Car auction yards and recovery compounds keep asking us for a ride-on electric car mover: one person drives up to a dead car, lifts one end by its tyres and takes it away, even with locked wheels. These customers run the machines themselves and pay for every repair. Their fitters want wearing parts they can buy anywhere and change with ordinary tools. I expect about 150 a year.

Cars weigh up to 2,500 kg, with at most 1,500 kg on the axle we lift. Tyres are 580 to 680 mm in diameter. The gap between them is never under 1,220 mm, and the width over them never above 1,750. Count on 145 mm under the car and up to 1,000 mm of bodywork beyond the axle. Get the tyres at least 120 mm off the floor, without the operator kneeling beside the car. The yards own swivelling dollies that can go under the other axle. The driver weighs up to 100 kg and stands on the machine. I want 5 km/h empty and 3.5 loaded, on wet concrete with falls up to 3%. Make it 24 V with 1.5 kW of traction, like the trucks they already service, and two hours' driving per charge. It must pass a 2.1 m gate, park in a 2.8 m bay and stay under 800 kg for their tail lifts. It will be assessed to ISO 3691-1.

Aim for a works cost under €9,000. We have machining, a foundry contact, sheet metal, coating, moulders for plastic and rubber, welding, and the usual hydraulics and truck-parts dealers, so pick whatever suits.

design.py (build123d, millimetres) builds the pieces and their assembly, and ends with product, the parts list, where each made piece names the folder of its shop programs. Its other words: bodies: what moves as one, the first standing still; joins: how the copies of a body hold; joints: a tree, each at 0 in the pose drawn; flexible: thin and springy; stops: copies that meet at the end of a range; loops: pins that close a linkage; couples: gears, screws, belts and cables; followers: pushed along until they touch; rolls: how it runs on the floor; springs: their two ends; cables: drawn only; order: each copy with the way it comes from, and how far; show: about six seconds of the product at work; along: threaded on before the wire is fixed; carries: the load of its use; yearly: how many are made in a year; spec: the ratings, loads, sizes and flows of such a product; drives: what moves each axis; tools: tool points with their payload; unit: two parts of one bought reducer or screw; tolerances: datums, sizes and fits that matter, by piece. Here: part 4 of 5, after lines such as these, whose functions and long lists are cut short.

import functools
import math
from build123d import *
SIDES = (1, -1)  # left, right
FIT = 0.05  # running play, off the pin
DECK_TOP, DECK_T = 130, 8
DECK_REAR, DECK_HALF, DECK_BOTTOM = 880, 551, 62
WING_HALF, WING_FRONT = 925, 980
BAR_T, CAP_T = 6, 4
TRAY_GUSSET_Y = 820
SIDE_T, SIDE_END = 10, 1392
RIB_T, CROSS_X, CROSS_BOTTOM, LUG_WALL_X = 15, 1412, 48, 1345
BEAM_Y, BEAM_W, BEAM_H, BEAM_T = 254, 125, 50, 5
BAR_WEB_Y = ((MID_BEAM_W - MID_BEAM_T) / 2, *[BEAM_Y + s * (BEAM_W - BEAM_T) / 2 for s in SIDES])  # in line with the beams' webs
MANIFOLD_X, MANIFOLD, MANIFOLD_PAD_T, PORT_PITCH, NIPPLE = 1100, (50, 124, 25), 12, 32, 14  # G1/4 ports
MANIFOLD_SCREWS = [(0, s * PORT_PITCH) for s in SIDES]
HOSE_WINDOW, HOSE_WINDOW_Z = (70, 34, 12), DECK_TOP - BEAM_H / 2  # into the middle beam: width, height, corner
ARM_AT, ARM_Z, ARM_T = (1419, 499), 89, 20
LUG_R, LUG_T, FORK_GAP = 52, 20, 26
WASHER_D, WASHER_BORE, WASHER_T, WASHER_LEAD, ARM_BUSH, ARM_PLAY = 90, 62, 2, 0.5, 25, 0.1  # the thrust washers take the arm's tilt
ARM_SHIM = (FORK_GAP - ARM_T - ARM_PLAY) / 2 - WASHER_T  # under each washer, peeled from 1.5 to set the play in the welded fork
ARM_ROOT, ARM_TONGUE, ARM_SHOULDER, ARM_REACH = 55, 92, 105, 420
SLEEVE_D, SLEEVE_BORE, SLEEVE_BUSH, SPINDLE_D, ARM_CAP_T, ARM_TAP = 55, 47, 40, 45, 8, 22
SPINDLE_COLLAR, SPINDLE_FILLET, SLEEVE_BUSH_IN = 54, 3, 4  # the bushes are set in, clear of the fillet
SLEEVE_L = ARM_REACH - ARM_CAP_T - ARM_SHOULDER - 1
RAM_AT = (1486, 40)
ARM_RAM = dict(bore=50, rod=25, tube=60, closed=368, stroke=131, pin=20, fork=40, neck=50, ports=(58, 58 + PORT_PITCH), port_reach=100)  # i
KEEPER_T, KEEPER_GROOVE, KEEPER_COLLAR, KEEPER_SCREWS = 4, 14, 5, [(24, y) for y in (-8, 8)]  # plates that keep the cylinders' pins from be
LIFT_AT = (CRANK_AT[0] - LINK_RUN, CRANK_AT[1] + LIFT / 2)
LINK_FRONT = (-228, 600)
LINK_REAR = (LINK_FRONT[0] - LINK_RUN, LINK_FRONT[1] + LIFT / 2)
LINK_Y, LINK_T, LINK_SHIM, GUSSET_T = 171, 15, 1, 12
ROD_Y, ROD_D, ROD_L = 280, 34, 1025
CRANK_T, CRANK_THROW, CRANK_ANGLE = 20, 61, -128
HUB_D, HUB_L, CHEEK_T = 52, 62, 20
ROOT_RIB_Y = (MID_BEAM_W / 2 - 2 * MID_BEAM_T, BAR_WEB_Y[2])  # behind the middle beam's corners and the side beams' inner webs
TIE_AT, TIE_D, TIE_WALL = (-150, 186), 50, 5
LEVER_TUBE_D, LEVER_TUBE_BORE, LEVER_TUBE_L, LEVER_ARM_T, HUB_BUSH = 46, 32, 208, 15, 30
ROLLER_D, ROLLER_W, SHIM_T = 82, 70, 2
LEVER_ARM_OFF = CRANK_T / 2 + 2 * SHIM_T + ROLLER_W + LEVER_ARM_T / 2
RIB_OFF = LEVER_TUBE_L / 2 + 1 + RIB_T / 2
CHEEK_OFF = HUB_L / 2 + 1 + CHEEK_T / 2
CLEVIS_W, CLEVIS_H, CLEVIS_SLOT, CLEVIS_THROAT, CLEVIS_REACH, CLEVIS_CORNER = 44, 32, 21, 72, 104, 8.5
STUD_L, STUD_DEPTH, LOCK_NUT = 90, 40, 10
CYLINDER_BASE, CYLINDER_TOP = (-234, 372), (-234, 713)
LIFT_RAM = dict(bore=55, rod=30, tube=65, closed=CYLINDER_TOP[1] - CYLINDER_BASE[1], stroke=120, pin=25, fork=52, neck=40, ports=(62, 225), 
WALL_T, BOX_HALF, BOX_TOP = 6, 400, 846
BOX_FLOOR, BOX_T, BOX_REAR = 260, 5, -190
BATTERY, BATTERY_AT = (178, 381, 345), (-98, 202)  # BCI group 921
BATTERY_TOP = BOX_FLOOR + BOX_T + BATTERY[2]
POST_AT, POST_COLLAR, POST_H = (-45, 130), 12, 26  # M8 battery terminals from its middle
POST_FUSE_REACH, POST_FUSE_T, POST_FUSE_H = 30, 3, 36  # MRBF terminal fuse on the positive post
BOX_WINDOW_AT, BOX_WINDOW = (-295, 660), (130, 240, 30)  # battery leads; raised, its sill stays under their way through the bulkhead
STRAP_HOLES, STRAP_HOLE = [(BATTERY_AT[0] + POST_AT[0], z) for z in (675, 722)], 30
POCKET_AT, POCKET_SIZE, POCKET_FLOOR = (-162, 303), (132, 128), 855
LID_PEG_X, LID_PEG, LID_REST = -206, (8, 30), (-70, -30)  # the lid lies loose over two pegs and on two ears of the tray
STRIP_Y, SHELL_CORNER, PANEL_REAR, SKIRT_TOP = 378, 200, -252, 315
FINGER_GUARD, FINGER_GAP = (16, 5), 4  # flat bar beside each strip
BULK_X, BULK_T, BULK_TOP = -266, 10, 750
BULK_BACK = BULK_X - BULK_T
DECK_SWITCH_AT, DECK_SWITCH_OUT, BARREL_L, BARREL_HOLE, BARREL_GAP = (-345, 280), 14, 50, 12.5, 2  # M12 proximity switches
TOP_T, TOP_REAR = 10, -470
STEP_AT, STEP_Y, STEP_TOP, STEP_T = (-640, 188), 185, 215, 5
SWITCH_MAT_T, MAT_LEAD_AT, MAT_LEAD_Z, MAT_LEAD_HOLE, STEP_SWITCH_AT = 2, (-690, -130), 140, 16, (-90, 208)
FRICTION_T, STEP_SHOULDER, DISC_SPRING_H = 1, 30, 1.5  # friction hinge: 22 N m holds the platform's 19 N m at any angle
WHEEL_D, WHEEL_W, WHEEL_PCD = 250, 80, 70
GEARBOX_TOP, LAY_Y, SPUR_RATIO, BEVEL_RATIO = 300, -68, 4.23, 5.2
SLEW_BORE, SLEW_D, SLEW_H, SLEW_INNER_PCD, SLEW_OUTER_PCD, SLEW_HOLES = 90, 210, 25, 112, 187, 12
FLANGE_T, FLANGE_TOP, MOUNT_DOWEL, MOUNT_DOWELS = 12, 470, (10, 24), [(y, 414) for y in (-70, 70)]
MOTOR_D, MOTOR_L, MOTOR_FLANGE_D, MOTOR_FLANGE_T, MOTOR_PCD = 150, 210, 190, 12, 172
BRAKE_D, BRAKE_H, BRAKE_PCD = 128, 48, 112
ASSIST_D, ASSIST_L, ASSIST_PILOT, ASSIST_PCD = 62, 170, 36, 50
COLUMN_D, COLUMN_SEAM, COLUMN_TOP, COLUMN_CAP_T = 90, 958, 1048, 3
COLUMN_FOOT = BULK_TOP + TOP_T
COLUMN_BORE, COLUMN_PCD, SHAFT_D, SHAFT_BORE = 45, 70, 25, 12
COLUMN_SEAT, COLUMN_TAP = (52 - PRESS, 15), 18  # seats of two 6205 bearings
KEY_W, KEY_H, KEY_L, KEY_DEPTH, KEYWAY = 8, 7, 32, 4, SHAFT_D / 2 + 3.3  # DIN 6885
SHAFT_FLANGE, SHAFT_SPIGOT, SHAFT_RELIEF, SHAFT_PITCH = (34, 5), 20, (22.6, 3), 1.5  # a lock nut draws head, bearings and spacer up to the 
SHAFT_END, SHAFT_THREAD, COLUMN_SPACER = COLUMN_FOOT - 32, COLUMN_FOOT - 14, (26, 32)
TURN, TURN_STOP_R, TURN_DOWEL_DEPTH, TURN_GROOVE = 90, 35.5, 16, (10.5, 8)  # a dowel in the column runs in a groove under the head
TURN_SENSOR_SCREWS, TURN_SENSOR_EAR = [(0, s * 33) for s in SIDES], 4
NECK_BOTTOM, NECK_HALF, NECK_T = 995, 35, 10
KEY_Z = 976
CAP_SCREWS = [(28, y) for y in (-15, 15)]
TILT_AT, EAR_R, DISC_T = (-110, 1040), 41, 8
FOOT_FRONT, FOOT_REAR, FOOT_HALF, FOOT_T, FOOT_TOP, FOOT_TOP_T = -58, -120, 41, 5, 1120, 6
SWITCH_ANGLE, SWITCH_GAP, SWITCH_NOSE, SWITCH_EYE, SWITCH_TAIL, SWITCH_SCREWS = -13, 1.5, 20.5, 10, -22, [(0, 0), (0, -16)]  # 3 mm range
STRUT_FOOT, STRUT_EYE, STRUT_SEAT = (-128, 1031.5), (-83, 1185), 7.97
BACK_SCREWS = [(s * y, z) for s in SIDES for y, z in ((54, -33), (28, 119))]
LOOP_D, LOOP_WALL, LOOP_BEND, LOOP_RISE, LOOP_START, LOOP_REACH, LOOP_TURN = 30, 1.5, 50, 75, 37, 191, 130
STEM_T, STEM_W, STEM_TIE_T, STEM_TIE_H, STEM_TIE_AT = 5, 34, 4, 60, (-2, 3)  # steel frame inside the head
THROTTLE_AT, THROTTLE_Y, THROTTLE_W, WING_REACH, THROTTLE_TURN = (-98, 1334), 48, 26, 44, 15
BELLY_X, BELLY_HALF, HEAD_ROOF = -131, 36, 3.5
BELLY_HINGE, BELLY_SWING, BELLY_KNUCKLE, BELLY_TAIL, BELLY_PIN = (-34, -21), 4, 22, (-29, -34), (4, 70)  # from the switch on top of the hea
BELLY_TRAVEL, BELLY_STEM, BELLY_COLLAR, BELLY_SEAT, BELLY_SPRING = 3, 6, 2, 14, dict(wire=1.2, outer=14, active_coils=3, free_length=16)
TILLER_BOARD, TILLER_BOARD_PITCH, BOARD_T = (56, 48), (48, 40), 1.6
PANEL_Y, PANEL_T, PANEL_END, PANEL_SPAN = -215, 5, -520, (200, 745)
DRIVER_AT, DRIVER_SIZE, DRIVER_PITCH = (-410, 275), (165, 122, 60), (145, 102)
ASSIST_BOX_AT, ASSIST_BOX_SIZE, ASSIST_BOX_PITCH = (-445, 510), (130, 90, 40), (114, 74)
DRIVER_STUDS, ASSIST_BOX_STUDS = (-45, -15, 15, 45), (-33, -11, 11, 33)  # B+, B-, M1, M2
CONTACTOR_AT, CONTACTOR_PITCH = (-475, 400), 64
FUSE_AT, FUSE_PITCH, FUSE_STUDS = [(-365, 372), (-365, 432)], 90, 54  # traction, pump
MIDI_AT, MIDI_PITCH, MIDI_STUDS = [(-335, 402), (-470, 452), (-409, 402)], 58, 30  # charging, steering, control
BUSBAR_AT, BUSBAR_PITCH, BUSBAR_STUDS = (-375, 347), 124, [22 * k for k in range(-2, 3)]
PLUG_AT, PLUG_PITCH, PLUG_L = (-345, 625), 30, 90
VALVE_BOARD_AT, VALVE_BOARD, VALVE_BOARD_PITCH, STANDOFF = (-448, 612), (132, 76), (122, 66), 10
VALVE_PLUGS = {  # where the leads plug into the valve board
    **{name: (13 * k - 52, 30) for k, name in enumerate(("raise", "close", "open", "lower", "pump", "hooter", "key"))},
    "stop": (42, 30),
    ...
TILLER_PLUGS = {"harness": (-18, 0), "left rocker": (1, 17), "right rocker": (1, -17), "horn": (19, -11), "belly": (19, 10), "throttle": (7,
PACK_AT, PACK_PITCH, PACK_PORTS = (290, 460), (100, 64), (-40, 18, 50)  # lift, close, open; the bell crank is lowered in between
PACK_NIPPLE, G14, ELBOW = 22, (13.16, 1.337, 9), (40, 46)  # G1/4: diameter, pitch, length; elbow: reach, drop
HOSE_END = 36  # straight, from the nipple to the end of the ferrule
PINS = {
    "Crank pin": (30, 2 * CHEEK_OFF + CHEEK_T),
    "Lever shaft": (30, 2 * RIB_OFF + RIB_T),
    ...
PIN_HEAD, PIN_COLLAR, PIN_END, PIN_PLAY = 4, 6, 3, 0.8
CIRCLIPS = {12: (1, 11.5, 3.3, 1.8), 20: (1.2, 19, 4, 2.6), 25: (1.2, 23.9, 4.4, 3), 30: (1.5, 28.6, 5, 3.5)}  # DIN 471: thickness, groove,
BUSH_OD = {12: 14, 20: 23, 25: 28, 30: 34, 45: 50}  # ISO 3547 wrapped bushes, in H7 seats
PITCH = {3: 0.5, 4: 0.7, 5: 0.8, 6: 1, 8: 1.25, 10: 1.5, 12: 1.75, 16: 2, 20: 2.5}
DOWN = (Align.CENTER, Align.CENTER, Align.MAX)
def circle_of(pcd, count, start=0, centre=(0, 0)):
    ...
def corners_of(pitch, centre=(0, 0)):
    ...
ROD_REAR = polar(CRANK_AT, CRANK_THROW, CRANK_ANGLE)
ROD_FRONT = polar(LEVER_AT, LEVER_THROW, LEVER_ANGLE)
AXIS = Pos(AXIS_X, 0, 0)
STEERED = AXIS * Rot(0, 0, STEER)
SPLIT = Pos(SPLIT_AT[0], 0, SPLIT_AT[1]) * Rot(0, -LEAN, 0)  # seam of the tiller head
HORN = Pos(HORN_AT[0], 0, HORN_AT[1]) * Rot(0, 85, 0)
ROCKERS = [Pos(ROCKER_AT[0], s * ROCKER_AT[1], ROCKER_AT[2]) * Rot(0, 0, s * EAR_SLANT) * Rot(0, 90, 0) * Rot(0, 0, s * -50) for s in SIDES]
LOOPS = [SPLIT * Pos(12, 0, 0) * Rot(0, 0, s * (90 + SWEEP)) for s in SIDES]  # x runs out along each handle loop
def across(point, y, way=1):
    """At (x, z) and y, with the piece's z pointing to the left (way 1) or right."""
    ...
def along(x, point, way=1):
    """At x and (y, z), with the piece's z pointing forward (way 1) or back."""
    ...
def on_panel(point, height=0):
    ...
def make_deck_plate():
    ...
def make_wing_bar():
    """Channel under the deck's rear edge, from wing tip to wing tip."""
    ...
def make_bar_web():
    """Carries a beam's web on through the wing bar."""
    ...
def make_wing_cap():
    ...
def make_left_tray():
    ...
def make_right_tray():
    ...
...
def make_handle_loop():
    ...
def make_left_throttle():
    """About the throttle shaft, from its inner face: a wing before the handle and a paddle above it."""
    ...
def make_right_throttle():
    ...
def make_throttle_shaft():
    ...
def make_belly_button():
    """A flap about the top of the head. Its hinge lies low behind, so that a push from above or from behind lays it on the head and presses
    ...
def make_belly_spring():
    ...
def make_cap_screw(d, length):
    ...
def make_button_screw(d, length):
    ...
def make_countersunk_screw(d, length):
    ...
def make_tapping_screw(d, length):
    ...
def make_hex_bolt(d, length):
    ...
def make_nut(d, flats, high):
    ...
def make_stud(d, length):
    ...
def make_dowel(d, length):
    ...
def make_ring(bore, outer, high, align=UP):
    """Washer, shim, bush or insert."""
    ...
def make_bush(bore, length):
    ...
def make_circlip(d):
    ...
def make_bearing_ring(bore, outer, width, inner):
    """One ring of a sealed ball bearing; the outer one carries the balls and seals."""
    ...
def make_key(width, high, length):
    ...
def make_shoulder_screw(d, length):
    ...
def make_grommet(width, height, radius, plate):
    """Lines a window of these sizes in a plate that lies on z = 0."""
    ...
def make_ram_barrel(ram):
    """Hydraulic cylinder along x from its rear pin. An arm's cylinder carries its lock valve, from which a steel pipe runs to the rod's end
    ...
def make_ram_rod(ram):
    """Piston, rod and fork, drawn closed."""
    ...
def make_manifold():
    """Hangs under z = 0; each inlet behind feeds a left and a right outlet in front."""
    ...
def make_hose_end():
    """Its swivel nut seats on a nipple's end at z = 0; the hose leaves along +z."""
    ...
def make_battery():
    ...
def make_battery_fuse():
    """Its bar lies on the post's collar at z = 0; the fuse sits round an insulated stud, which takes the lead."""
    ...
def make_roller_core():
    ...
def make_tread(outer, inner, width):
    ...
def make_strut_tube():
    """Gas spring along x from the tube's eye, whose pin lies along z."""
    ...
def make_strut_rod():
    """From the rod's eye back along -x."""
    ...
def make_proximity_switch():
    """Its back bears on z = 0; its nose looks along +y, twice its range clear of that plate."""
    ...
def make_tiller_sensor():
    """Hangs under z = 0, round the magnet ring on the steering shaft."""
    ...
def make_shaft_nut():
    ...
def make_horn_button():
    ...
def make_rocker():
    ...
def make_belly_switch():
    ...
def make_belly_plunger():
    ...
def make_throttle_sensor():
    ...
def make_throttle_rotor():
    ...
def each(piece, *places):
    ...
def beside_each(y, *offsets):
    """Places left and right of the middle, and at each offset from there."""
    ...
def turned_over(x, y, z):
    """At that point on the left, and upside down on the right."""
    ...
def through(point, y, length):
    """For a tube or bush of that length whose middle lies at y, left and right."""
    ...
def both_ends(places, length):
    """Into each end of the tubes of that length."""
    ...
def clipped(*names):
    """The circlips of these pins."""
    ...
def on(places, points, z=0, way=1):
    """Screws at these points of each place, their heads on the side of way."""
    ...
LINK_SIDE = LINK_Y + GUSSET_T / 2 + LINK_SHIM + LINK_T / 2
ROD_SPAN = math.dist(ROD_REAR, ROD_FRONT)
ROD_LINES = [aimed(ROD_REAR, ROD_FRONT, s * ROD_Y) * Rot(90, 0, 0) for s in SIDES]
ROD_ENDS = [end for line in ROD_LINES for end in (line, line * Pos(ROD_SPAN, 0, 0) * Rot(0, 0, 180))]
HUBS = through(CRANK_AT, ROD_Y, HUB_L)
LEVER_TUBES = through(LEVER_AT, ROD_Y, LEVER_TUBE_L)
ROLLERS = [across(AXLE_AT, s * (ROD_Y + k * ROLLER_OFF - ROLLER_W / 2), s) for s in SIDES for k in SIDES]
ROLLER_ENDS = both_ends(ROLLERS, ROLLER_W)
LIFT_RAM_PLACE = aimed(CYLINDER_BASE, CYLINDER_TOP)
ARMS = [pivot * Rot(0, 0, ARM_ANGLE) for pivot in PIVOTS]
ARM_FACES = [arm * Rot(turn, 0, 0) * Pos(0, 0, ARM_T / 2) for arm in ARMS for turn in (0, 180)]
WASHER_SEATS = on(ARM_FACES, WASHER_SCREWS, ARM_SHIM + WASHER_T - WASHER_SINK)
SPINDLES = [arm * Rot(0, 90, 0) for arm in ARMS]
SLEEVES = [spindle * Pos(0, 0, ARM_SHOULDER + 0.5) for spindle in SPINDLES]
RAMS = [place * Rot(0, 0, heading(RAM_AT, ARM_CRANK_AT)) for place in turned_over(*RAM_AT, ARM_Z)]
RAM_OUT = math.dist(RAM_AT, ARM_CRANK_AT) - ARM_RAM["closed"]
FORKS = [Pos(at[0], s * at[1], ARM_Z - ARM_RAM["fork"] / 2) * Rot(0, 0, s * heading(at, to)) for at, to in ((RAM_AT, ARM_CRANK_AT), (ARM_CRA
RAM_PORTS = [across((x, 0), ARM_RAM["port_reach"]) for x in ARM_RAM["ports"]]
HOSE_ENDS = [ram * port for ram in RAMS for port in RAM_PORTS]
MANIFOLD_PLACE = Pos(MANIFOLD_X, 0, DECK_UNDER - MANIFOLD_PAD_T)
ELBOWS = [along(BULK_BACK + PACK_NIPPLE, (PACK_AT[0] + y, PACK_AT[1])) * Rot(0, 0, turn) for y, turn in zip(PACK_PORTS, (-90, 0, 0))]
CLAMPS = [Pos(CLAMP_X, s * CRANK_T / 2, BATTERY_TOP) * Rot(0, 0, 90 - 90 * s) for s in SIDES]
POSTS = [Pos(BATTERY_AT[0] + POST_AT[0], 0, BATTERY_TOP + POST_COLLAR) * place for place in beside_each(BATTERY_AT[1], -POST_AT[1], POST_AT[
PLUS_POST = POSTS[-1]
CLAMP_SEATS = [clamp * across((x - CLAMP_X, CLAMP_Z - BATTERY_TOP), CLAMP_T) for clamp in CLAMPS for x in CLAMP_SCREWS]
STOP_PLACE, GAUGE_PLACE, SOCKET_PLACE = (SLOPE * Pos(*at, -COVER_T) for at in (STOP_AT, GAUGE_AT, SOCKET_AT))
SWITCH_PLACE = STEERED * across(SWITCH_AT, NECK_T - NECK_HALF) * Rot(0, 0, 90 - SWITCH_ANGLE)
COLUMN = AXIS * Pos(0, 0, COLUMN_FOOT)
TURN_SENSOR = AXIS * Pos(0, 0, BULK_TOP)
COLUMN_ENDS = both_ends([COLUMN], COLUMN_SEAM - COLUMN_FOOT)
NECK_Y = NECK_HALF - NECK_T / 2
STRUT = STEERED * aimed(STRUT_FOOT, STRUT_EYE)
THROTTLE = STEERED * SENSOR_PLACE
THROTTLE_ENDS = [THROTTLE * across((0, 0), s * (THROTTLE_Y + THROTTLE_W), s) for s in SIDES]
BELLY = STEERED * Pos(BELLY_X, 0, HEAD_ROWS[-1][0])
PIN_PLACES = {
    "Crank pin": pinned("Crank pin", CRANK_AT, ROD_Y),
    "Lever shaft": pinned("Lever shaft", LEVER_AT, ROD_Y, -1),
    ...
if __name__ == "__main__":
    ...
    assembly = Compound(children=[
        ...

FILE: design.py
        *each(make_cap_screw(8, 25), *on([COLUMN], circle_of(COLUMN_PCD, 4, 45), -TOP_T, -1)),  # Column screw
        AXIS * Pos(TURN_STOP_R, 0, COLUMN_SEAM - TURN_DOWEL_DEPTH) * make_dowel(*MOUNT_DOWEL),  # Stop dowel-1
        TURN_SENSOR * make_tiller_sensor(),  # Tiller sensor-1
        AXIS * Pos(0, 0, SHAFT_THREAD) * make_ring(SHAFT_SPIGOT + FIT, 30, 12, DOWN),  # Tiller sensor ring-1
        *each(make_cap_screw(5, 12), *on([TURN_SENSOR], TURN_SENSOR_SCREWS, -TURN_SENSOR_EAR, -1)),  # Tiller sensor screw
        COLUMN * Pos(0, 0, COLUMN_SEAT[1]) * make_column_spacer(),  # Column spacer-1
        COLUMN * Rot(180, 0, 0) * make_shaft_nut(),  # Shaft lock nut-1
        *each(make_bearing_ring(25, 52, 15, True), *COLUMN_ENDS),  # Column bearing inner
        *each(make_bearing_ring(25, 52, 15, False), *COLUMN_ENDS),  # Column bearing outer
        STEERED * make_steering_shaft(),  # Steering shaft-1
        STEERED * along(SHAFT_D / 2 - KEY_DEPTH, (0, KEY_Z)) * make_key(KEY_W, KEY_H, KEY_L),  # Steering key-1
        STEERED * make_column_head(),  # Column head-1
        *each(make_neck_plate(), *[STEERED * place for place in beside_each(NECK_Y)]),  # Neck plate
        *each(make_bush(12, NECK_T), *[STEERED * place for place in through(TILT_AT, NECK_Y, NECK_T)]),  # Tilt bush
        STEERED * make_column_cap(),  # Column cap-1
        *each(make_button_screw(5, 10), *on([STEERED], CAP_SCREWS, COLUMN_TOP + COLUMN_CAP_T)),  # Cap screw with thread lock
        SWITCH_PLACE * make_proximity_switch(),  # Tiller switch-1
        STEERED * across(STRUT_FOOT, NECK_HALF) * Pos(0, 0, -2 * NECK_HALF) * make_dowel(8, 2 * NECK_HALF),  # Strut dowel-1
        *each(make_ring(8.2, 12, 20), *[STEERED * across(STRUT_FOOT, s * 4, s) for s in SIDES]),  # Strut spacer
        STRUT * make_strut_tube(),  # Gas spring tube-1
        STRUT * Pos(math.dist(STRUT_FOOT, STRUT_EYE), 0, 0) * make_strut_rod(),  # Gas spring rod-1
        STEERED * across(STRUT_EYE, 4) * make_shoulder_screw(8, 8),  # Strut screw-1
        STEERED * make_tiller_foot(),  # Tiller foot-1
        STEERED * Pos(BACK_LOW[0], 0, BACK_LOW[1]) * Rot(0, 90 - BACK_ANGLE, 0) * make_foot_back(),  # Foot back-1
        STEERED * make_foot_top(),  # Foot top-1
        STEERED * Pos(0, NECK_T - NECK_HALF + SWITCH_EYE, 0) * make_tiller_cam(),  # Tiller cam-1
        STEERED * Pos(0, -8, 0) * make_strut_lug(),  # Strut lug-1
        *each(make_tiller_disc(), *[STEERED * across(TILT_AT, s * FOOT_HALF, s) for s in SIDES]),  # Tiller disc
        *each(make_stem_cheek(), *[STEERED * LOOPS[0] * Pos(LOOP_START - STEM_T / 2, 0, 0), STEERED * LOOPS[1] * Pos(LOOP_START - STEM_T / 2, 0, 0) * Rot(0, 0, 180)]),  # Stem cheek
        STEERED * BOARD_PLACE * Pos(0, 0, -STANDOFF) * make_stem_tie(),  # Stem tie-1
        STEERED * SPLIT * make_head_housing(),  # Head housing-1
        STEERED * SPLIT * make_head_back(),  # Head back-1
        *each(make_tapping_screw(3.5, 16), *[STEERED * SPLIT * along(-4, p, -1) for p in BACK_SCREWS]),  # Back screw
        *each(make_handle_loop(), *[STEERED * loop for loop in LOOPS]),  # Handle loop
        STEERED * BOARD_PLACE * make_tiller_board(),  # Tiller board-1
        *each(make_tapping_screw(2.9, 9.5), *[THROTTLE * along(10, (s * 18, 0), -1) for s in SIDES]),  # Sensor screw
        STEERED * HORN * make_horn_button(),  # Horn button-1
        *each(make_rocker(), *[STEERED * place for place in ROCKERS]),  # Rocker switch
        THROTTLE * make_throttle_sensor(),  # Throttle sensor-1
        THROTTLE * make_throttle_rotor(),  # Throttle rotor-1
        THROTTLE * make_throttle_shaft(),  # Throttle shaft-1
        THROTTLE * Pos(0, THROTTLE_Y, 0) * make_left_throttle(),  # Left throttle-1
        THROTTLE * Pos(0, -THROTTLE_Y, 0) * make_right_throttle(),  # Right throttle-1
        *each(make_ring(4.3, 12, 1), *THROTTLE_ENDS),  # Wing washer
        *each(make_button_screw(4, 10), *on(THROTTLE_ENDS, [(0, 0)], 1)),  # Wing screw
        BELLY * make_belly_switch(),  # Belly switch-1
        BELLY * Pos(0, 0, -HEAD_ROOF) * make_ring(16, 21, 4, DOWN),  # Belly nut-1
        BELLY * make_belly_plunger(),  # Belly plunger-1
        BELLY * make_belly_button(),  # Belly button-1
        BELLY * Pos(0, 0, BELLY_COLLAR) * make_belly_spring(),  # Belly spring-1
        BELLY * across(BELLY_HINGE, -BELLY_PIN[1] / 2) * make_dowel(*BELLY_PIN),  # Belly pin-1
        make_front_wall(),  # Front wall-1
        make_battery_tray(),  # Battery tray-1
        make_box_back(),  # Box back-1
        make_lift_web(),  # Lift web-1
        *each(make_grommet(STRAP_HOLE, STRAP_HOLE, STRAP_HOLE / 2, CRANK_T), *[across(at, -CRANK_T / 2) for at in STRAP_HOLES]),  # Lead grommet
        along(-WALL_T, (0, HOSE_WINDOW_Z)) * Rot(0, 0, 90) * make_grommet(*HOSE_WINDOW, WALL_T),  # Wall edge guard-1
        along(BOX_REAR - WALL_T, BOX_WINDOW_AT) * Rot(0, 0, 90) * make_grommet(*BOX_WINDOW, WALL_T),  # Box edge guard-1
        *each(make_crank_cheek(), *beside_each(ROD_Y, -CHEEK_OFF, CHEEK_OFF)),  # Crank cheek
        *each(make_root_rib(), *beside_each(0, *ROOT_RIB_Y)),  # Root rib
        *each(make_finger_guard(), *[Pos(FINGER_GUARD[0] / 2, s * (STRIP_Y - FINGER_GAP - FINGER_GUARD[1] / 2), 0) for s in SIDES]),  # Finger guard
        *each(make_link_lug(), *beside_each(LINK_Y)),  # Link lug
        *each(make_lid_bracket(), *[Pos(0, s * POCKET_AT[1], BOX_TOP) for s in SIDES]),  # Lid bracket
        make_battery_lid(),  # Battery lid-1
        *each(make_dowel(*LID_PEG), *[Pos(LID_PEG_X, s * POCKET_AT[1], BOX_TOP) for s in SIDES]),  # Lid peg
        Pos(0, DECK_SWITCH_AT[0], 0) * make_deck_flag(),  # Deck flag-1
        *each(make_battery(), *[Pos(BATTERY_AT[0], s * BATTERY_AT[1], BOX_FLOOR + BOX_T) for s in SIDES]),  # Battery
        PLUS_POST * make_battery_fuse(),  # Battery fuse-1
        *each(make_nut(8, 13, 6.8), *POSTS[:-1], PLUS_POST * Pos(0, 0, POST_FUSE_T)),  # Post nut
        *each(make_battery_clamp(), *CLAMPS),  # Battery clamp
        *each(make_ring(8.4, 16, 1.6), *CLAMP_SEATS),  # Clamp washer
        *each(make_hex_bolt(8, 20), *on(CLAMP_SEATS, [(0, 0)], 1.6)),  # Clamp bolt with thread lock
        *each(make_side_beam(), *beside_each(BEAM_Y)),  # Side beam
        *each(make_beam_lip(), *[Pos(0, s * BEAM_Y, DECK_TOP) for s in SIDES]),  # Beam lip
        Pos(0, 0, DECK_TOP - BEAM_H / 2) * make_middle_beam(),  # Middle beam-1
        make_wing_bar(),  # Wing bar-1
        *each(make_bar_web(), *beside_each(0, *BAR_WEB_Y)),  # Bar web
        *each(make_wing_cap(), *beside_each(WING_HALF - CAP_T / 2)),  # Wing cap
        make_deck_plate(),  # Deck plate-1
        make_left_tray(),  # Left tray-1
        make_right_tray(),  # Right tray-1
        *each(make_tray_gusset(), *beside_each(TRAY_GUSSET_Y)),  # Tray gusset
        *each(make_deck_side(), *beside_each(DECK_HALF - SIDE_T / 2)),  # Deck side
        *each(make_deck_rib(), *beside_each(ROD_Y, -RIB_OFF, RIB_OFF)),  # Deck rib
        make_cross_plate(),  # Cross plate-1
        *each(make_lug_wall(), *turned_over(LUG_WALL_X, DECK_HALF - SIDE_T, ARM_Z)),  # Lug wall
        make_nose_rib(),  # Nose rib-1
        *each(make_arm_lug(), *[place for k in SIDES for place in turned_over(*ARM_AT, ARM_Z + k * (PINS["Arm pin"][1] - LUG_T) / 2)]),  # Arm lug
        *each(make_ram_lug(), *turned_over(*RAM_AT, ARM_Z)),  # Ram lug
        MANIFOLD_PLACE * make_manifold_pad(),  # Manifold pad-1
        MANIFOLD_PLACE * make_manifold(),  # Manifold-1
        *each(make_cap_screw(6, 35), *on([MANIFOLD_PLACE], MANIFOLD_SCREWS, -MANIFOLD[2], -1)),  # Manifold screw
        *each(make_bell_crank(), *beside_each(ROD_Y)),  # Bell crank
        *each(make_crank_hub(), *HUBS),  # Crank hub
        across(TIE_AT, 0) * make_crank_tie(),  # Crank tie-1
        *each(make_upper_link(), *beside_each(LINK_SIDE)),  # Upper link
        *each(make_ring(20, 28, LINK_SHIM), *through(LINK_REAR, LINK_Y + (GUSSET_T + LINK_SHIM) / 2, LINK_SHIM)),  # Link shim
        LIFT_RAM_PLACE * make_ram_barrel(LIFT_RAM),  # Lift cylinder barrel-1
        LIFT_RAM_PLACE * make_ram_rod(LIFT_RAM),  # Lift cylinder rod-1
        *each(make_push_rod(), *[line * along(ROD_SPAN / 2, (0, 0)) for line in ROD_LINES]),  # Push rod
        *each(make_clevis(), *ROD_ENDS),  # Clevis
        *each(make_stud(20, STUD_L), *[end * along((ROD_SPAN - ROD_L) / 2 + STUD_DEPTH - 5 - STUD_L, (0, 0), -1) for end in ROD_ENDS]),  # Rod stud
        *each(make_nut(20, 30, LOCK_NUT), *[end * along(x, (0, 0)) * Rot(0, 0, 30) for x in (CLEVIS_REACH, (ROD_SPAN - ROD_L) / 2 - LOCK_NUT) for end in ROD_ENDS]),  # Rod nut
        *each(make_lever_tube(), *LEVER_TUBES),  # Lever tube
        *each(make_lever_crank(), *beside_each(ROD_Y)),  # Lever crank
        *each(make_lever_arm(), *beside_each(ROD_Y, -LEVER_ARM_OFF, LEVER_ARM_OFF)),  # Lever arm
        *each(make_roller_core(), *ROLLERS),  # Roller core
        *each(make_tread(ROLLER_D, 60, ROLLER_W), *on(ROLLERS, [(0, 0)], ROLLER_W / 2)),  # Roller tyre
        *each(make_bearing_ring(20, 47, 14, True), *ROLLER_ENDS),  # Roller bearing inner
        *each(make_bearing_ring(20, 47, 14, False), *ROLLER_ENDS),  # Roller bearing outer
        *each(make_ring(20, 28, SHIM_T), *on(ROLLER_ENDS, [(0, 0)], -SHIM_T)),  # Roller shim
        *each(make_arm_plate(), *ARMS),  # Arm plate
        *each(make_arm_spindle(), *SPINDLES),  # Arm spindle
        *each(make_arm_sleeve(), *SLEEVES),  # Arm sleeve
        *each(make_arm_cap(), *on(SPINDLES, [(0, 0)], ARM_REACH - ARM_CAP_T)),  # Arm cap
        *each(make_countersunk_screw(10, 25), *on(SPINDLES, [(0, 0)], ARM_REACH)),  # Arm screw
        *each(make_arm_shim(), *ARM_FACES),  # Arm shim
        *each(make_thrust_washer(), *on(ARM_FACES, [(0, 0)], ARM_SHIM)),  # Thrust washer
        *each(make_countersunk_screw(3, 8), *WASHER_SEATS),  # Washer screw with thread lock
        *each(make_ram_barrel(ARM_RAM), *RAMS),  # Arm cylinder barrel
        *each(make_ram_rod(ARM_RAM), *[ram * Pos(RAM_OUT, 0, 0) for ram in RAMS]),  # Arm cylinder rod
        *each(make_hose_end(), *HOSE_ENDS),  # Hose end
        *each(make_bush(SPINDLE_D, SLEEVE_BUSH), *on(both_ends(SLEEVES, SLEEVE_L), [(0, 0)], SLEEVE_BUSH_IN)),  # Sleeve bush
        *each(make_bush(30, ARM_BUSH), *on(ARMS, [(0, 0)], -ARM_BUSH / 2)),  # Arm bush
        *each(make_bush(30, HUB_BUSH), *both_ends(HUBS, HUB_L), *both_ends(LEVER_TUBES, LEVER_TUBE_L)),  # Hub bush
        *each(make_bush(25, CRANK_T), *through(LIFT_AT, ROD_Y, CRANK_T), *[across(at, -CRANK_T / 2) for at in (CYLINDER_BASE, CYLINDER_TOP)]),  # Lift bush
        *each(make_bush(20, CRANK_T), *through(ROD_REAR, ROD_Y, CRANK_T), *through(ROD_FRONT, ROD_Y, CRANK_T), *on(FORKS, [(0, 0)], (ARM_RAM["fork"] - ARM_T) / 2)),  # Rod bush
        *each(make_bush(20, LINK_T), *through(LINK_REAR, LINK_SIDE, LINK_T), *through(LINK_FRONT, LINK_SIDE, LINK_T), *through(STEP_AT, STEP_Y, LINK_T)),  # Link bush
        *each(make_crank_pin(), *PIN_PLACES["Crank pin"]),  # Crank pin
        *each(make_lever_shaft(), *PIN_PLACES["Lever shaft"]),  # Lever shaft
        *each(make_arm_pin(), *PIN_PLACES["Arm pin"]),  # Arm pin
        *each(make_lift_pin(), *PIN_PLACES["Lift pin"]),  # Lift pin
        *each(make_clevis_pin(), *PIN_PLACES["Clevis pin"]),  # Clevis pin
        *each(make_roller_axle(), *PIN_PLACES["Roller axle"]),  # Roller axle
        *each(make_link_pin(), *PIN_PLACES["Link pin"]),  # Link pin
        *each(make_ram_pin(), *FORKS),  # Ram pin
        *each(make_pin_keeper(), *FORKS),  # Pin keeper
        *each(make_button_screw(6, 12), *on(FORKS, KEEPER_SCREWS, -KEEPER_T, -1)),  # Keeper screw with thread lock
        *each(make_tiller_pin(), *PIN_PLACES["Tiller pin"]),  # Tiller pin
        *each(make_circlip(30), *clipped("Crank pin", "Lever shaft", "Arm pin")),  # Circlip D30
        *each(make_circlip(25), *clipped("Lift pin")),  # Circlip D25
        *each(make_circlip(20), *clipped("Clevis pin", "Roller axle", "Link pin")),  # Circlip D20
        *each(make_circlip(12), *clipped("Tiller pin")),  # Circlip D12
    ])

# ---------------------------------------------------------------- the product


def copies(text):
    """Copies from a list such as "Deck rib 1-4, Nose rib"; a name without a number is its first copy."""
    found = []
    for item in text.split(", "):
        name, _, run = item.rpartition(" ")
        if item.startswith("@"):
            found.append(item)
        elif run[0].isdigit():
            found += [f"{name}-{k}" for k in range(int(run.split("-")[0]), int(run.split("-")[-1]) + 1)]
        else:
            found.append(f"{item}-1")
    return found


def made(material, finish, names, **more):
    return {name: {"folder": name.lower().replace(" ", "_"), "material": material, "finish": finish, **more} for name in names.split(", ")}


def unit(what, material, finish, grams, *threads):
    return {"bought": what, "material": material, "finish": finish, "grams": grams, **({"threads": sum(threads, [])} if threads else {})}


def spot(place, x=0, y=0, z=0):
    return [round(v, 3) for v in (place * Pos(x, y, z)).position]


def way(place, x=0, y=0, z=0):
    return [round(v, 5) for v in (place * Pos(x, y, z)).position - place.position]


def threads(d, places, depth, pitch=0, male=False):
    """Threads that run down the -z of each place."""
    return [{"male": male, "d": d, "pitch": pitch or PITCH[d], "from": spot(place), "to": spot(place, z=-depth)} for place in places]


def join(kind, first, second):
    """Shares the second copies out evenly among the first."""
    first, second = copies(first), copies(second)
    return [[first[k * len(first) // len(second)], other, kind] for k, other in enumerate(second)]


def hinge(name, on_body, moves, place, **more):
    return {"name": name, "type": "hinge", "on": on_body, "moves": moves, "at": spot(place), "axis": way(place, z=1), **more}


def slide(name, on_body, moves, place, reach, **more):
    return {"name": name, "type": "slide", "on": on_body, "moves": moves, "at": spot(place), "axis": way(place, x=1), "range": reach, **more}


def loop(first, second, place):
    return {"between": [first, second], "at": spot(place), "axis": way(place, z=1)}


def drawing(datums, *features):
    return {"general": "ISO 2768-mK", "datums": [list(point) for point in datums], "features": list(features)}


def seat(at, **more):
    return {"at": list(at), "size": "H7", "ra": 1.6, **more}


def faced(at, place):
    return {"at": list(at), "place": place, "ra": 1.6}


def put(names, *moves):
    """A step of assembly; the moves lead from the place outward."""
    step = {"put": copies(names)}
    if len(moves) == 1:
        return {**step, "from": [round(v, 5) for v in Vector(*moves[0]).normalized()], "travel": round(Vector(*moves[0]).length)}
    return {**step, "path": [list(move) for move in moves]} if moves else step


def one_by_one(names, places, travel):
    """Each copy along the z of its place."""
    return [put(copy.replace("-", " "), way(place, z=travel)) for copy, place in zip(copies(names), places)]


def pin_steps(name, first, last, clip):
    """Pins first to last of that kind, then their circlips, which count from clip."""
    places = PIN_PLACES[name][first - 1 : last]
    clips = f"Circlip D{PINS[name][0]} {clip}-{clip + last - first}"
    return one_by_one(f"{name} {first}-{last}", places, pin_sizes(name)[-1] + 2) + one_by_one(clips, places, -PIN_END - 3)


def group(name, *steps):
    return {"group": name, "steps": [step for item in steps for step in (item if isinstance(item, list) else [item])]}


def cable(d, finish, *route, bend=3.3):
    """A route names a body, then corners on it, which are bent at so many diameters; a point with a direction is passed as given."""
    stations, body = [], "chassis"
    for item in route:
        if isinstance(item, str):
            body = item
        else:
            stations.append((body, Vector(*item[:3]), Vector(*item[3:]).normalized() if len(item) > 3 else None))
    points = []
    for k, (body, here, given) in enumerate(stations):
        ways = [(b[1] - a[1]).normalized() for a, b in zip(stations[max(k - 1, 0) : k + 1], stations[max(k - 1, 0) + 1 : k + 2])]
        if given is not None or len(ways) == 1:
            points.append((body, here, ways[0] if given is None else given))
        else:
            reach = max(bend * d * math.tan(math.radians(ways[0].get_angle(ways[1])) / 2), d)
            points += [(body, here - ways[0] * reach, ways[0]), (body, here + ways[1] * reach, ways[1])]
    return {"d": d, "finish": finish, "through": [[body, [round(v, 2) for v in at], [round(v, 4) for v in to]] for body, at, to in points]}


def landing(point, height, arch):
    """The last corner and the end of a lead that comes straight down on a terminal of the control panel."""
    return [spot(on_panel(point, arch)), spot(on_panel(point, height))]


def driver_stud(k, arch):
    return landing((DRIVER_AT[0] + DRIVER_STUDS[k], DRIVER_AT[1] + DRIVER_SIZE[1] / 2 - 20), DRIVER_SIZE[2], arch)


def driver_plug(x, arch):
    return landing((DRIVER_AT[0] + x, DRIVER_AT[1] - DRIVER_SIZE[1] / 2 + 20), DRIVER_SIZE[2], arch)


def assist_stud(k, arch):
    return landing((ASSIST_BOX_AT[0] + ASSIST_BOX_STUDS[k], ASSIST_BOX_AT[1] + ASSIST_BOX_SIZE[1] / 2 - 20), ASSIST_BOX_SIZE[2], arch)


def assist_plug(x, arch):
    return landing((ASSIST_BOX_AT[0] + x, ASSIST_BOX_AT[1] - ASSIST_BOX_SIZE[1] / 2 + 20), ASSIST_BOX_SIZE[2], arch)


def fuse_stud(k, side, arch):
    return landing((FUSE_AT[k][0] + side * FUSE_STUDS / 2, FUSE_AT[k][1]), 34, arch)


def midi_stud(k, side, arch):
    return landing((MIDI_AT[k][0] + side * MIDI_STUDS / 2, MIDI_AT[k][1]), 34, arch)


def contactor_stud(side, arch):
    return landing((CONTACTOR_AT[0] + 16 * side, CONTACTOR_AT[1]), 72, arch)


def busbar_stud(k, arch):
    return landing((BUSBAR_AT[0] + BUSBAR_STUDS[k], BUSBAR_AT[1]), 34, arch)


def stop_stud(side, arch):
    """From a stud of the battery disconnect out over the control panel."""
    start = spot(STOP_PLACE, 13 * side, -48, -28)
    return [start, spot(on_panel((start[0], start[2]), arch))]


def valve_plug(name, arch):
    return landing((VALVE_BOARD_AT[0] + VALVE_PLUGS[name][0], VALVE_BOARD_AT[1] + VALVE_PLUGS[name][1]), STANDOFF + BOARD_T, arch)


def over_panel(name, arch, z):
    """From above the control panel down to a plug of the valve board."""
    corner, end = valve_plug(name, arch)
    return [(*corner[:2], z), corner, end]


def socket_lead(x, arch):
    """From the side of the charging socket out over the control panel."""
    start = spot(SOCKET_PLACE, x, -math.sqrt(15**2 - x**2), -22)
    return [start, spot(on_panel((start[0], start[2]), arch))]


def through_panel(x, z, arch):
    return [spot(on_panel((x, z), -45)), spot(on_panel((x, z), arch))]


def tiller_plug(name, arch):
    return [spot(STEERED * BOARD_PLACE, *TILLER_PLUGS[name], z) for z in (arch, BOARD_T)]


def steered(*points):
    return [spot(STEERED, *p[:3]) + (way(STEERED, *p[3:]) if len(p) > 3 else []) for p in points]


def battery_post(y):
    return (BATTERY_AT[0] + POST_AT[0], y, BATTERY_TOP + POST_H)


def battery_lead(box_y, bulkhead_y, arch, pole):
    """Through the guarded windows of box and bulkhead, between which it flexes, and down into the plug."""
    x, y, _ = PLUG_TOP[pole]
    return [(BOX_REAR, box_y, BATTERY_TOP + 35, -1, -0.3, 0), "chassis", (BULK_BACK, bulkhead_y, 700, -1, 0, 0), (x, bulkhead_y, arch), (x, y, arch), PLUG_TOP[pole]]


def pack_spot(x, y, z):
    return (BULK_BACK + x, PACK_AT[0] + y, PACK_AT[1] + z)


def hose(*route):
    """1/4 inch compact wire braid, bent at 50 mm or more."""
    return cable(11, RUBBER, *route, bend=4.6)


def ferrule(k):
    return spot(ELBOWS[k], ELBOW[1], 0, ELBOW[0])


def manifold_port(side, k):
    return spot(MANIFOLD_PLACE, side * (MANIFOLD[0] / 2 + NIPPLE), k * PORT_PITCH, -MANIFOLD[2] / 2) + [1, 0, 0]


def arm_hose(k):
    """From the power pack across the gap, under the tie and along the middle beam to the manifold."""
    start, y, z, lane = ferrule(k + 1), 36 + 14 * k, 363 - 13 * k, (k - 0.5) * PORT_PITCH
    beam = [(x, lane, HOSE_WINDOW_Z, 1, 0, 0) for x in (0, DECK_REAR)]
    return hose(start, (*start[:2], z), (start[0], y, z), (start[0] - 7, y, 222, 0, 0, -1), (start[0] + 22, y - 6, 160, 1, -0.1, -0.7), "deck", *beam, manifold_port(-1, k - 0.5))


def ram_hose(k, hand, n, s):
    """Hangs in a free S from the manifold to a port near the cylinder's pivot, which moves 25 mm at most."""
    port = spot(RAMS[n - 1] * RAM_PORTS[k], z=HOSE_END) + way(RAMS[n - 1], y=-1)
    outlet = manifold_port(1, s * (k + 0.5))
    return hose("deck", outlet, ((outlet[0] + port[0]) / 2, (outlet[1] + port[1]) / 2, DECK_BOTTOM + 4, 1, 0.6 * s, 0), f"{hand} ram barrel", port)


O = Location()
HANDS = (("left", 1, 1), ("right", 2, -1))  # name, copy, side
ABOVE, BELOW, FRONT, BEHIND, LEFT, RIGHT = ((lambda d, v=v: tuple(d * c for c in v)) for v in ((0, 0, 1), (0, 0, -1), (1, 0, 0), (-1, 0, 0), (0, 1, 0), (0, -1, 0)))
S235, S355, C45 = "mild steel S235", "structural steel S355", "steel C45"
YELLOW, SLATE, GREY, BLACK = "#f0b90b paint", "#4b4f5c paint", "#55585e paint", "#1c1c1e paint"
RED, RUBBER = "red rubber", "black rubber"
INNER_POST, OUTER_POST = (BATTERY_AT[1] + s * POST_AT[1] for s in (-1, 1))
PLUG_TOP, PLUG_END = ([spot(on_panel(PLUG_AT, 13), s * 13, k * PLUG_L / 2) for s in SIDES] for k in SIDES)  # plus, minus
GEARBOX = "vertical helical-bevel drive gearbox 22:1, 340 N m, for a 250 mm wheel"
TRACTION = "traction motor 24 V DC 1.5 kW, 3000 rpm, with speed encoder and suppressor"
BRAKE_UNIT = "spring-applied brake 16 N m, 24 V, bore 20, 128 x 48.4"
SLEW = "bolted crossed roller bearing 90 x 210 x 25, static 76.8 kN"
ASSIST_UNIT = "steering gear motor 24 V 200 W, planetary 50:1, 19 N m, with absolute multi-turn encoder"
CASTOR = "spring-loaded swivel castor with 125 x 37 polyurethane wheel, 250 kg, on a 135 x 110 plate; spring 153 N/mm, free length 55"
STOP_UNIT = "emergency stop battery disconnect 24 V 250 A, 40 mm head, pull to reset, with 1 NC auxiliary contact"
TURN_UNIT = "bearingless tiller angle sensor, two Hall channels, 5 V, with magnet ring for a 20 mm shaft"
WHEEL_UNIT = "drive wheel 250 x 80, polyurethane on iron, 1500 kg"
ROLLER_UNIT = "load roller 82 x 70, polyurethane on steel, 700 kg"
LIFT_UNIT = "hydraulic cylinder 55/30 x 120, made to measure, with catalogue seals, fork ends for 25 mm pins, 180 bar"
RAM_UNIT = "hydraulic cylinder 50/25 x 131, made to measure, with catalogue seals and double pilot-operated check valve, fork ends for 20 mm pins, 180 bar"
STRUT_UNIT = "gas spring with eyes 8/18, stroke 40, length 165, 400 N"
SENSOR_UNIT = "throttle sensor, Hall, 5 V, spring return to the middle"
BELLY_UNIT = "belly switch 16 mm, 24 V, 1 NO + 1 NC, spring return"
NEAR_SWITCH = unit("inductive proximity switch 24 V, flush, 8 mm face, 3 mm range", "PBT-GF30", "black plastic", 15, threads(3, on([O], SWITCH_SCREWS, 0, -1), 10))
BARREL_SWITCH = unit("inductive proximity switch 24 V, flush, M12 x 1, 4 mm range", "brass", "chrome", 25, threads(12, [O], BARREL_L, 1, True))
KEEPER_THREADS = [threads(6, on([fork, fork * Rot(180, 0, 0)], KEEPER_SCREWS, ARM_RAM["fork"] / 2), (ARM_RAM["fork"] - ARM_T - 1) / 2) for fork in (O, Pos(ARM_RAM["closed"], 0, 0) * Rot(0, 0, 180))]
PANEL_THREAD = threads(22, [Pos(0, 0, -0.5)], 13, 1.5, True)

product = {
    "name": "Ride-on electric car mover",
    "yearly": 150,
    "pieces": {
        **made(S235, YELLOW, "Left shell, Right shell, Side stay, Console, Step tread, Step rim, Battery tray, Box back, Lid bracket, Deck flag, Beam lip, Finger guard"),
        **made(S355, YELLOW, "Bulkhead, Lift lug, Torsion tube, Bulkhead rib, Cylinder lug, Top gusset, Top plate, Castor shelf, Step lug, Step cheek, Front wall, Lift web, Crank cheek, Root rib, Link lug"),
        **made(S355, SLATE, "Deck plate, Wing bar, Bar web, Wing cap, Left tray, Right tray, Tray gusset, Deck side, Deck rib, Cross plate, Lug wall, Manifold pad, Nose rib, Arm lug, Ram lug, Side beam, Middle beam"),
        **made(S355, BLACK, "Bell crank, Crank hub, Crank tie, Upper link, Lever tube, Lever crank, Lever arm, Mount plate, Mount flange, Mount gusset"),
        **made(S355, GREY, "Column head, Neck plate, Foot back"),
        **made(S235, GREY, "Column cap, Tiller foot, Foot top, Tiller cam, Strut lug, Stem cheek, Stem tie, Tiller disc"),
        **made(S355, "brass", "Arm plate, Arm spindle, Arm sleeve, Arm cap"),
        **made(S235, "zinc steel", "Pin keeper, Battery clamp, Bearing spacer, Column spacer, Throttle shaft"),
        **made(C45, "zinc steel", "Push rod", threads=threads(20, both_ends([Pos(0, 0, ROD_L / 2)], -ROD_L), STUD_DEPTH)),
        **made(C45, "zinc steel", "Clevis", threads=threads(20, [along(CLEVIS_REACH, (0, 0))], CLEVIS_REACH - CLEVIS_THROAT)),
        **made(C45, "steel", "Steering shaft", threads=threads(SHAFT_D, [Pos(0, 0, COLUMN_FOOT - 1)], COLUMN_FOOT - 1 - SHAFT_THREAD, SHAFT_PITCH, True)),
        **made("spring steel", "steel", "Belly spring"),
        **made("ABS", "black plastic", "Slot guard"),
        **made(C45, "steel", "Steering gear, Steering pinion"),
        **made("alloy steel 42CrMo4", "steel", ", ".join([*PINS, "Ram pin"])),
        **made("phosphor bronze", "bronze", "Friction washer"),
        **made("aluminium 6061-T6", GREY, "Column"),
        **made("aluminium 5052-H32", "aluminium", "Control panel, Corner cap"),
        **made(S235, BLACK, "Handle loop"),  # coated grey with the tiller, then masked and coated black
        **made("ASA", "#33353a plastic", "Battery lid, Rear cover"),
        **made("PA12", "#55585e plastic", "Head housing, Head back"),
        **made("PA12", "#e8641b plastic", "Left throttle, Right throttle"),
        **made("PA12", "#d3321f plastic", "Belly button"),
        **made("rubber EPDM", "#b9b9b4 rubber", "Step mat"),
        **made("FR4", "green", "Valve board, Tiller board"),
        "Gearbox case": unit(GEARBOX, "cast iron", BLACK, 15500, threads(8, on([O], circle_of(SLEW_OUTER_PCD, SLEW_HOLES), GEARBOX_TOP), 18)),
        "Gearbox input": unit(GEARBOX, "steel", "steel", 270),
        "Gearbox layshaft": unit(GEARBOX, "steel", "steel", 1850),
        "Gearbox output": unit(GEARBOX, "steel", "steel", 3000, threads(10, on([O], circle_of(WHEEL_PCD, 6), -10), 17.5)),
        "Drive wheel centre": unit(WHEEL_UNIT, "cast iron", BLACK, 6100),
        "Drive tyre": unit(WHEEL_UNIT, "polyurethane", "#7a4a2b plastic", 1380),
        "Traction stator": unit(TRACTION, "steel", BLACK, 11000, threads(6, on([O], circle_of(BRAKE_PCD, 3, 90), MOTOR_L), 16)),
        "Traction rotor": unit(TRACTION, "steel", "steel", 6500),
        "Brake body": unit(BRAKE_UNIT, "steel", "zinc steel", 2340),
        "Brake disc": unit(BRAKE_UNIT, "steel", "blackened steel", 255),
        "Steering bearing inner": unit(SLEW, "bearing steel 100Cr6", "steel", 1859, threads(8, on([O], circle_of(SLEW_INNER_PCD, SLEW_HOLES), SLEW_H), SLEW_H)),
        "Steering bearing outer": unit(SLEW, "bearing steel 100Cr6", "steel", 3041),
        "Steering motor case": unit(ASSIST_UNIT, "steel", BLACK, 2400, threads(5, on([O], circle_of(ASSIST_PCD, 4, 45), 0, -1), 14)),
        "Steering motor shaft": unit(ASSIST_UNIT, "steel", "steel", 150, threads(6, [Rot(180, 0, 0)], 18)),
        "Castor plate": unit(CASTOR, "steel", "zinc steel", 540),
        "Castor fork": unit(CASTOR, "steel", "zinc steel", 620),
        "Castor arm": unit(CASTOR, "steel", "zinc steel", 360),
        "Castor spring": unit(CASTOR, "spring steel", "blackened steel", 66),
        "Castor hub": unit(CASTOR, "PA6", "#2b2b2e plastic", 200),
        "Castor tyre": unit(CASTOR, "polyurethane", "#7a4a2b plastic", 200),
        "Roller core": unit(ROLLER_UNIT, "steel", "steel", 730),
        "Roller tyre": unit(ROLLER_UNIT, "polyurethane", "#7a4a2b plastic", 200),
        "Lift cylinder barrel": unit(LIFT_UNIT, "steel", BLACK, 3600),
        "Lift cylinder rod": unit(LIFT_UNIT, "steel", "chrome", 2750),
        "Arm cylinder barrel": unit(RAM_UNIT, "steel", BLACK, 3050, KEEPER_THREADS[0], threads(G14[0], RAM_PORTS, G14[2] + 2, G14[1], True)),
        "Arm cylinder rod": unit(RAM_UNIT, "steel", "chrome", 2050, KEEPER_THREADS[1]),
        "Power pack": unit("hydraulic power pack 24 V 2 kW, 2.5 cc, 160 bar, 4.5 l tank, open centre, with contactor, relief, check, raising and lowering valves and two arm valves", "aluminium", BLACK, 19000, threads(8, [along(0, p) for p in corners_of(PACK_PITCH)], 20), threads(G14[0], [along(PACK_NIPPLE, (y, 0)) for y in PACK_PORTS], G14[2] + 2, G14[1], True)),
        "Manifold": unit("hydraulic manifold, two lines, each one inlet and two outlets G1/4, 210 bar", "aluminium", "aluminium", 480),
        "Hose elbow": unit("hose end, swept 90 degrees, G1/4 swivel nut, for 1/4 inch hose", "steel", "zinc steel", 75, threads(G14[0], [O], G14[2], G14[1])),
        "Hose end": unit("hose end, straight, G1/4 swivel nut, for 1/4 inch hose", "steel", "zinc steel", 50, threads(G14[0], [O], G14[2], G14[1])),
        "Gas spring tube": unit(STRUT_UNIT, "steel", BLACK, 75),
        "Gas spring rod": unit(STRUT_UNIT, "steel", "chrome", 35),
        "Battery": unit("lead-acid traction battery 12 V 210 Ah", "PP", "#d8d8d2 plastic", 60000, threads(8, on([O], [(POST_AT[0], -s * POST_AT[1]) for s in SIDES], BATTERY[2] + POST_H), POST_H - POST_COLLAR, male=True)),
        "Battery fuse": unit("battery terminal fuse holder with 175 A MRBF fuse, 58 V, for an M8 post", "PA6", "black plastic", 70),
        "Traction controller": unit("DC traction controller 24 V 250 A, with brake and contactor outputs", "aluminium", "black plastic", 1300),
        "Steering controller": unit("electric steering controller 24 V 40 A, two command channels", "aluminium", "black plastic", 450),
        "Main contactor": unit("main contactor 24 V 250 A", "steel", "black plastic", 430),
        "Fuse holder": unit("fuse holder with 150 A strip fuse", "PA6", "black plastic", 90),
        "Small fuse holder": unit("fuse holder with 40 A MIDI fuse", "PA6", "black plastic", 30),
        "Control fuse holder": unit("fuse holder with 7.5 A blade fuse", "PA6", "black plastic", 25),
        "Negative busbar": unit("insulated busbar 250 A, five M6 studs", "PA6", "black plastic", 130),
        "Battery plug": unit("battery connector 175 A, mated pair", "PC", "red plastic", 240),
        "Hooter": unit("horn 24 V 1.5 A", "steel", BLACK, 200),
        "Stop switch": unit(STOP_UNIT, "PA6", "black plastic", 330, threads(22, [Pos(0, 0, 8)], 12, 1.5, True), threads(8, [Pos(0, 0, 8)], 14)),
        "Stop button": unit(STOP_UNIT, "PA6", "red plastic", 30, threads(8, [O], 12, male=True)),
        "Key switch": unit("key switch, off-on, 24 V 10 A, for a 22 mm hole", "zinc", "chrome", 55, PANEL_THREAD),
        "Panel nut": unit("fixing ring M22 x 1.5", "PA6", "grey plastic", 4, threads(22, [O], 6, 1.5)),
        "Battery gauge": unit("battery gauge with hour meter 24 V, 52 mm", "PC", "black plastic", 80, threads(52, [Pos(0, 0, -0.5)], 20, 1.5, True)),
        "Gauge nut": unit("fixing ring M52 x 1.5", "PA6", "black plastic", 7, threads(52, [O], 8, 1.5)),
        "Charging socket": unit("charging socket 24 V 40 A, with pilot contact and cap, for a 30 mm hole", "PA6", "black plastic", 45, threads(30, [Pos(0, 0, -0.5)], 13, 1.5, True)),
        "Socket nut": unit("fixing ring M30 x 1.5", "PA6", "black plastic", 3, threads(30, [O], 6, 1.5)),
        "Tiller sensor": unit(TURN_UNIT, "PBT-GF30", "black plastic", 40),
        "Tiller sensor ring": unit(TURN_UNIT, "steel", "blackened steel", 30),
        "Shaft lock nut": unit("self-locking slotted shaft nut M25 x 1.5, 38 x 10, nylon insert", "steel", "zinc steel", 40, threads(SHAFT_D, [Pos(0, 0, 10)], 10, SHAFT_PITCH)),
        "Deck switch": BARREL_SWITCH,
        "Platform switch": BARREL_SWITCH,
        "Switch nut": unit("hex lock nut M12x1, 17 across flats, 4 high", "brass", "chrome", 4, threads(12, [Pos(0, 0, 4)], 4, 1)),
        "Rider switch": unit("switching mat 24 V, 1 NO, 2 mm thick, made to the tread's outline", "PVC", "black plastic", 400),
        "Lift limit switch": NEAR_SWITCH,
        "Tiller switch": NEAR_SWITCH,
        "Horn button": unit("snap-in push button 24 V 2 A, 1 NO", "PA6", "#e8641b plastic", 18),
        "Rocker switch": unit("snap-in rocker switch 24 V 2 A, on-off-on, spring return", "PA6", "#e8641b plastic", 8),
        "Throttle sensor": unit(SENSOR_UNIT, "PA6", "black plastic", 20),
        "Throttle rotor": unit(SENSOR_UNIT, "acetal (POM)", "white plastic", 5),
        "Belly switch": unit(BELLY_UNIT, "PA6", "black plastic", 9, threads(16, [Pos(0, 0, -0.5)], 12, 1, True)),
        "Belly nut": unit("fixing ring M16 x 1", "PA6", "black plastic", 1, threads(16, [O], 4, 1)),
        "Belly plunger": unit(BELLY_UNIT, "acetal (POM)", "white plastic", 1),
        **{f"{where} bearing {ring}": {"bought": f"BEARING {size}"} for where, size in (("Roller", 6204), ("Column", 6205)) for ring in ("inner", "outer")},
        **{
            f"{name} bush": unit(f"wrapped composite bush {d} x {BUSH_OD[d]} x {length}", "steel", "bronze", round(0.006 * (BUSH_OD[d] ** 2 - d**2) * length))
            for name, d, length in (("Sleeve", SPINDLE_D, SLEEVE_BUSH), ("Arm", 30, ARM_BUSH), ("Hub", 30, HUB_BUSH), ("Lift", 25, CRANK_T), ("Rod", 20, CRANK_T), ("Link", 20, LINK_T), ("Tilt", 12, NECK_T))
        },
        **{f"Circlip D{d}": {**unit(f"shaft circlip DIN 471 {d} x {t}, groove {groove} x {t + 0.1:.1f}", "spring steel", "blackened steel", round(d**2 / 280, 1)), "flexible": True} for d, (t, groove, *_) in CIRCLIPS.items()},
        "Steering key": unit("parallel key DIN6885 A 8 x 7 x 32", C45, "steel", 13),
        "Roller shim": unit("shim ring 20 x 28 x 2, steel, DIN 988", "steel", "steel", 5),  # thickness picked to suit the welded lever
        "Link shim": unit("shim ring 20 x 28 x 1, steel, DIN 988", "steel", "steel", 2.4),
        "Step shim": unit("laminated peel-off shim 20.5 x 37 x 2.5, in layers of 0.05", "stainless steel 304", "steel", 9),
        "Arm shim": unit("laminated peel-off shim 34.2 x 90 x 1.5, in layers of 0.05, drilled for two M3 screws", "stainless steel 304", "steel", 41),
        "Thrust washer": unit("composite thrust washer 62 x 90 x 2, countersunk for two M3 screws", "steel", "bronze", 50),
        "Belly pin": unit("centre-grooved pin ISO 8742 4 x 70", "steel", "zinc steel", 7),
        "Strut spacer": unit("spacer 8.2 x 12 x 20", "PA6", "black plastic", 1.4),
        "Strut screw": unit("shoulder screw 8 x 8, M6, 12.9", "steel", "blackened steel", 10, threads(6, [Pos(0, 0, -8)], 9, male=True)),
        "Step screw": unit("shoulder screw 20 x 30, M16, ISO 7379, 12.9", "steel", "blackened steel", 175, threads(16, [Pos(0, 0, -STEP_SHOULDER)], 22, 2, True)),
        "Disc spring": unit("conical spring washer 31.5 x 16.3 x 1.25, 2.15 high when free, 1900 N as fitted", "spring steel", "blackened steel", 5.6),
        "Cable gland": unit("cable gland M16 x 1.5, long thread, for 3 to 7 mm cable", "PA6", "black plastic", 7, threads(MAT_LEAD_HOLE, [Pos(0, 0, -0.5)], 14.5, 1.5, True)),
        "Gland nut": unit("lock nut M16 x 1.5 for a cable gland", "PA6", "black plastic", 1.3, threads(MAT_LEAD_HOLE, [Pos(0, 0, 5)], 5, 1.5)),
        "Lead grommet": {**unit("rubber grommet for a 30 mm hole, 20 mm plate", "rubber", RUBBER, 7), "flexible": True},
        **{f"{where} edge guard": {**unit(f"rubber edge guard for {t} mm plate, cut to length", "rubber", RUBBER, grams), "flexible": True} for where, t, grams in (("Panel", PANEL_T, 8), ("Bulkhead", BULK_T, 22), ("Wall", WALL_T, 7), ("Box", WALL_T, 24))},
        "Standoff": unit("hexagon standoff M3 x 10, male and female", "brass", "brass", 2, threads(3, [O], 5, male=True), threads(3, [Pos(0, 0, STANDOFF)], 7)),
        "Cover washer": unit("large washer ISO7093 M5, 15 x 1", "steel", "blackened steel", 1.2),
        "Wing washer": unit("large washer ISO7093 M4, 12 x 1", "steel", "blackened steel", 0.8),
        "Pinion washer": unit("shaft end washer 6.4 x 24 x 2", "steel", "zinc steel", 6.6),
        **{
            name: {"bought": size}
            for size, names in {
                "ISO4762 M5x12": "Unit screw, Tiller sensor screw",
                "ISO4762 M5x16": "Panel screw",
                "ISO4762 M5x30": "Steering motor screw",
                "ISO4762 M6x16": "Pinion screw with thread lock",
                "ISO4762 M6x35": "Manifold screw",
                "ISO4762 M6x60": "Brake screw",
                "ISO4762 M8x16": "Castor screw with thread lock",
                "ISO4762 M8x25": "Pack screw, Motor screw, Column screw",
                "ISO4762 M8x35": "Inner ring screw",
                "ISO4762 M8x40": "Outer ring screw",
                "ISO4762 M10x30": "Wheel screw",
                "ISO7380 M3x6": "Board screw",
                "ISO7380 M3x16": "Switch screw",
                "ISO7380 M4x10": "Wing screw",
                "ISO7380 M5x10": "Cover screw, Cap screw with thread lock",
                "ISO7380 M6x12": "Keeper screw with thread lock",
                "ISO10642 M3x8": "Washer screw with thread lock",
                "ISO10642 M10x25": "Arm screw",
                "ISO4017 M8x20": "Clamp bolt with thread lock",
                "ISO4017 M12x25": "Mount bolt",
                "ISO7089 M8": "Clamp washer",
                "ISO7089 M12": "Mount washer",
                "ISO7089 M20": "Step washer",
                "ISO4032 M8": "Post nut",
                "ISO4035 M16": "Step nut",
                "ISO4035 M20": "Rod nut",
                "ROD M20x90": "Rod stud",
                "ISO2338 8x30": "Lid peg",
                "ISO2338 8x70": "Strut dowel",
                "ISO2338 10x24": "Mount dowel, Stop dowel",
                "TAPPING 2.9x9.5": "Sensor screw",
                "TAPPING 3.5x16": "Back screw",
            }.items()
            for name in names.split(", ")
        },
    },
    "bodies": {
        "chassis": copies("Bulkhead"),
        "steering": copies("Gearbox case, Steering gear, Steering bearing outer, Outer ring screw 1-12"),
        "tiller neck": copies(
            "Steering shaft, Steering key, Column bearing inner 1-2, Column spacer, Shaft lock nut, Tiller sensor ring, Column head, Neck plate 1-2, Tilt bush 1-2, "
            "Column cap, Cap screw with thread lock 1-2, Tiller switch, Switch screw 3-4, Strut dowel, Strut spacer 1-2"
        ),
        "pinion": copies("Steering pinion, Steering motor shaft, Pinion washer, Pinion screw with thread lock"),
        "drive wheel": copies("Gearbox output, Drive wheel centre, Drive tyre, Wheel screw 1-6"),
        "layshaft": copies("Gearbox layshaft"),
        "rotor": copies("Traction rotor, Gearbox input, Brake disc"),
        "tiller": copies(
            "Tiller foot, Foot back, Foot top, Tiller cam, Strut lug, Strut screw, Tiller disc 1-2, Tiller pin, Circlip D12, Stem cheek 1-2, Stem tie, Head housing, Head back, Back screw 1-4, "
            "Handle loop 1-2, Standoff 5-8, Tiller board, Board screw 5-8, Sensor screw 1-2, Horn button, Rocker switch 1-2, Throttle sensor, Belly switch, Belly nut, Belly spring, Belly pin"
        ),
        "strut tube": copies("Gas spring tube"),
        "strut rod": copies("Gas spring rod"),
        "throttle": copies("Throttle rotor, Throttle shaft, Left throttle, Right throttle, Wing washer 1-2, Wing screw 1-2"),
        "belly button": copies("Belly button"),
        "belly plunger": copies("Belly plunger"),
        "platform": copies("Step tread, Step rim, Step cheek 1-2, Rider switch, Step mat, Step screw 1-2, Friction washer 1-4, Step shim 1-2, Step washer 1-2, Disc spring 1-2, Step nut 1-4"),
        "lift lever": copies("Bell crank 1-2, Crank hub 1-2, Crank tie, Hub bush 1-4, Lift bush 1-2, Rod bush 1-2"),
        "lift barrel": copies("Lift cylinder barrel, Lift pin 3, Circlip D25 3"),
        "lift piston": copies("Lift cylinder rod, Lift pin 4, Circlip D25 4"),
        "deck": copies(
            "Front wall, Finger guard 1-2, Battery tray, Box back, Lift web, Crank cheek 1-4, Root rib 1-4, Link lug 1-2, Lid bracket 1-2, Battery lid, Lid peg 1-2, Deck flag, Battery 1-2, Battery clamp 1-2, Clamp washer 1-4, Clamp bolt with thread lock 1-4, "
            "Side beam 1-2, Beam lip 1-2, Middle beam, Wing bar, Bar web 1-6, Wing cap 1-2, Deck plate, Left tray, Right tray, Tray gusset 1-2, Deck side 1-2, Deck rib 1-4, Cross plate, Nose rib, Arm lug 1-4, Ram lug 1-2, "
            "Lug wall 1-2, Lift bush 4, Rod bush 5-6, Battery fuse, Post nut 1-4, Lead grommet 1-2, Wall edge guard, Box edge guard, Manifold pad, Manifold, Manifold screw 1-2, Crank pin 1-2, Lever shaft 1-2, Arm pin 1-2, Circlip D30 1-6, Link pin 3-4, Circlip D20 9-10"
        ),
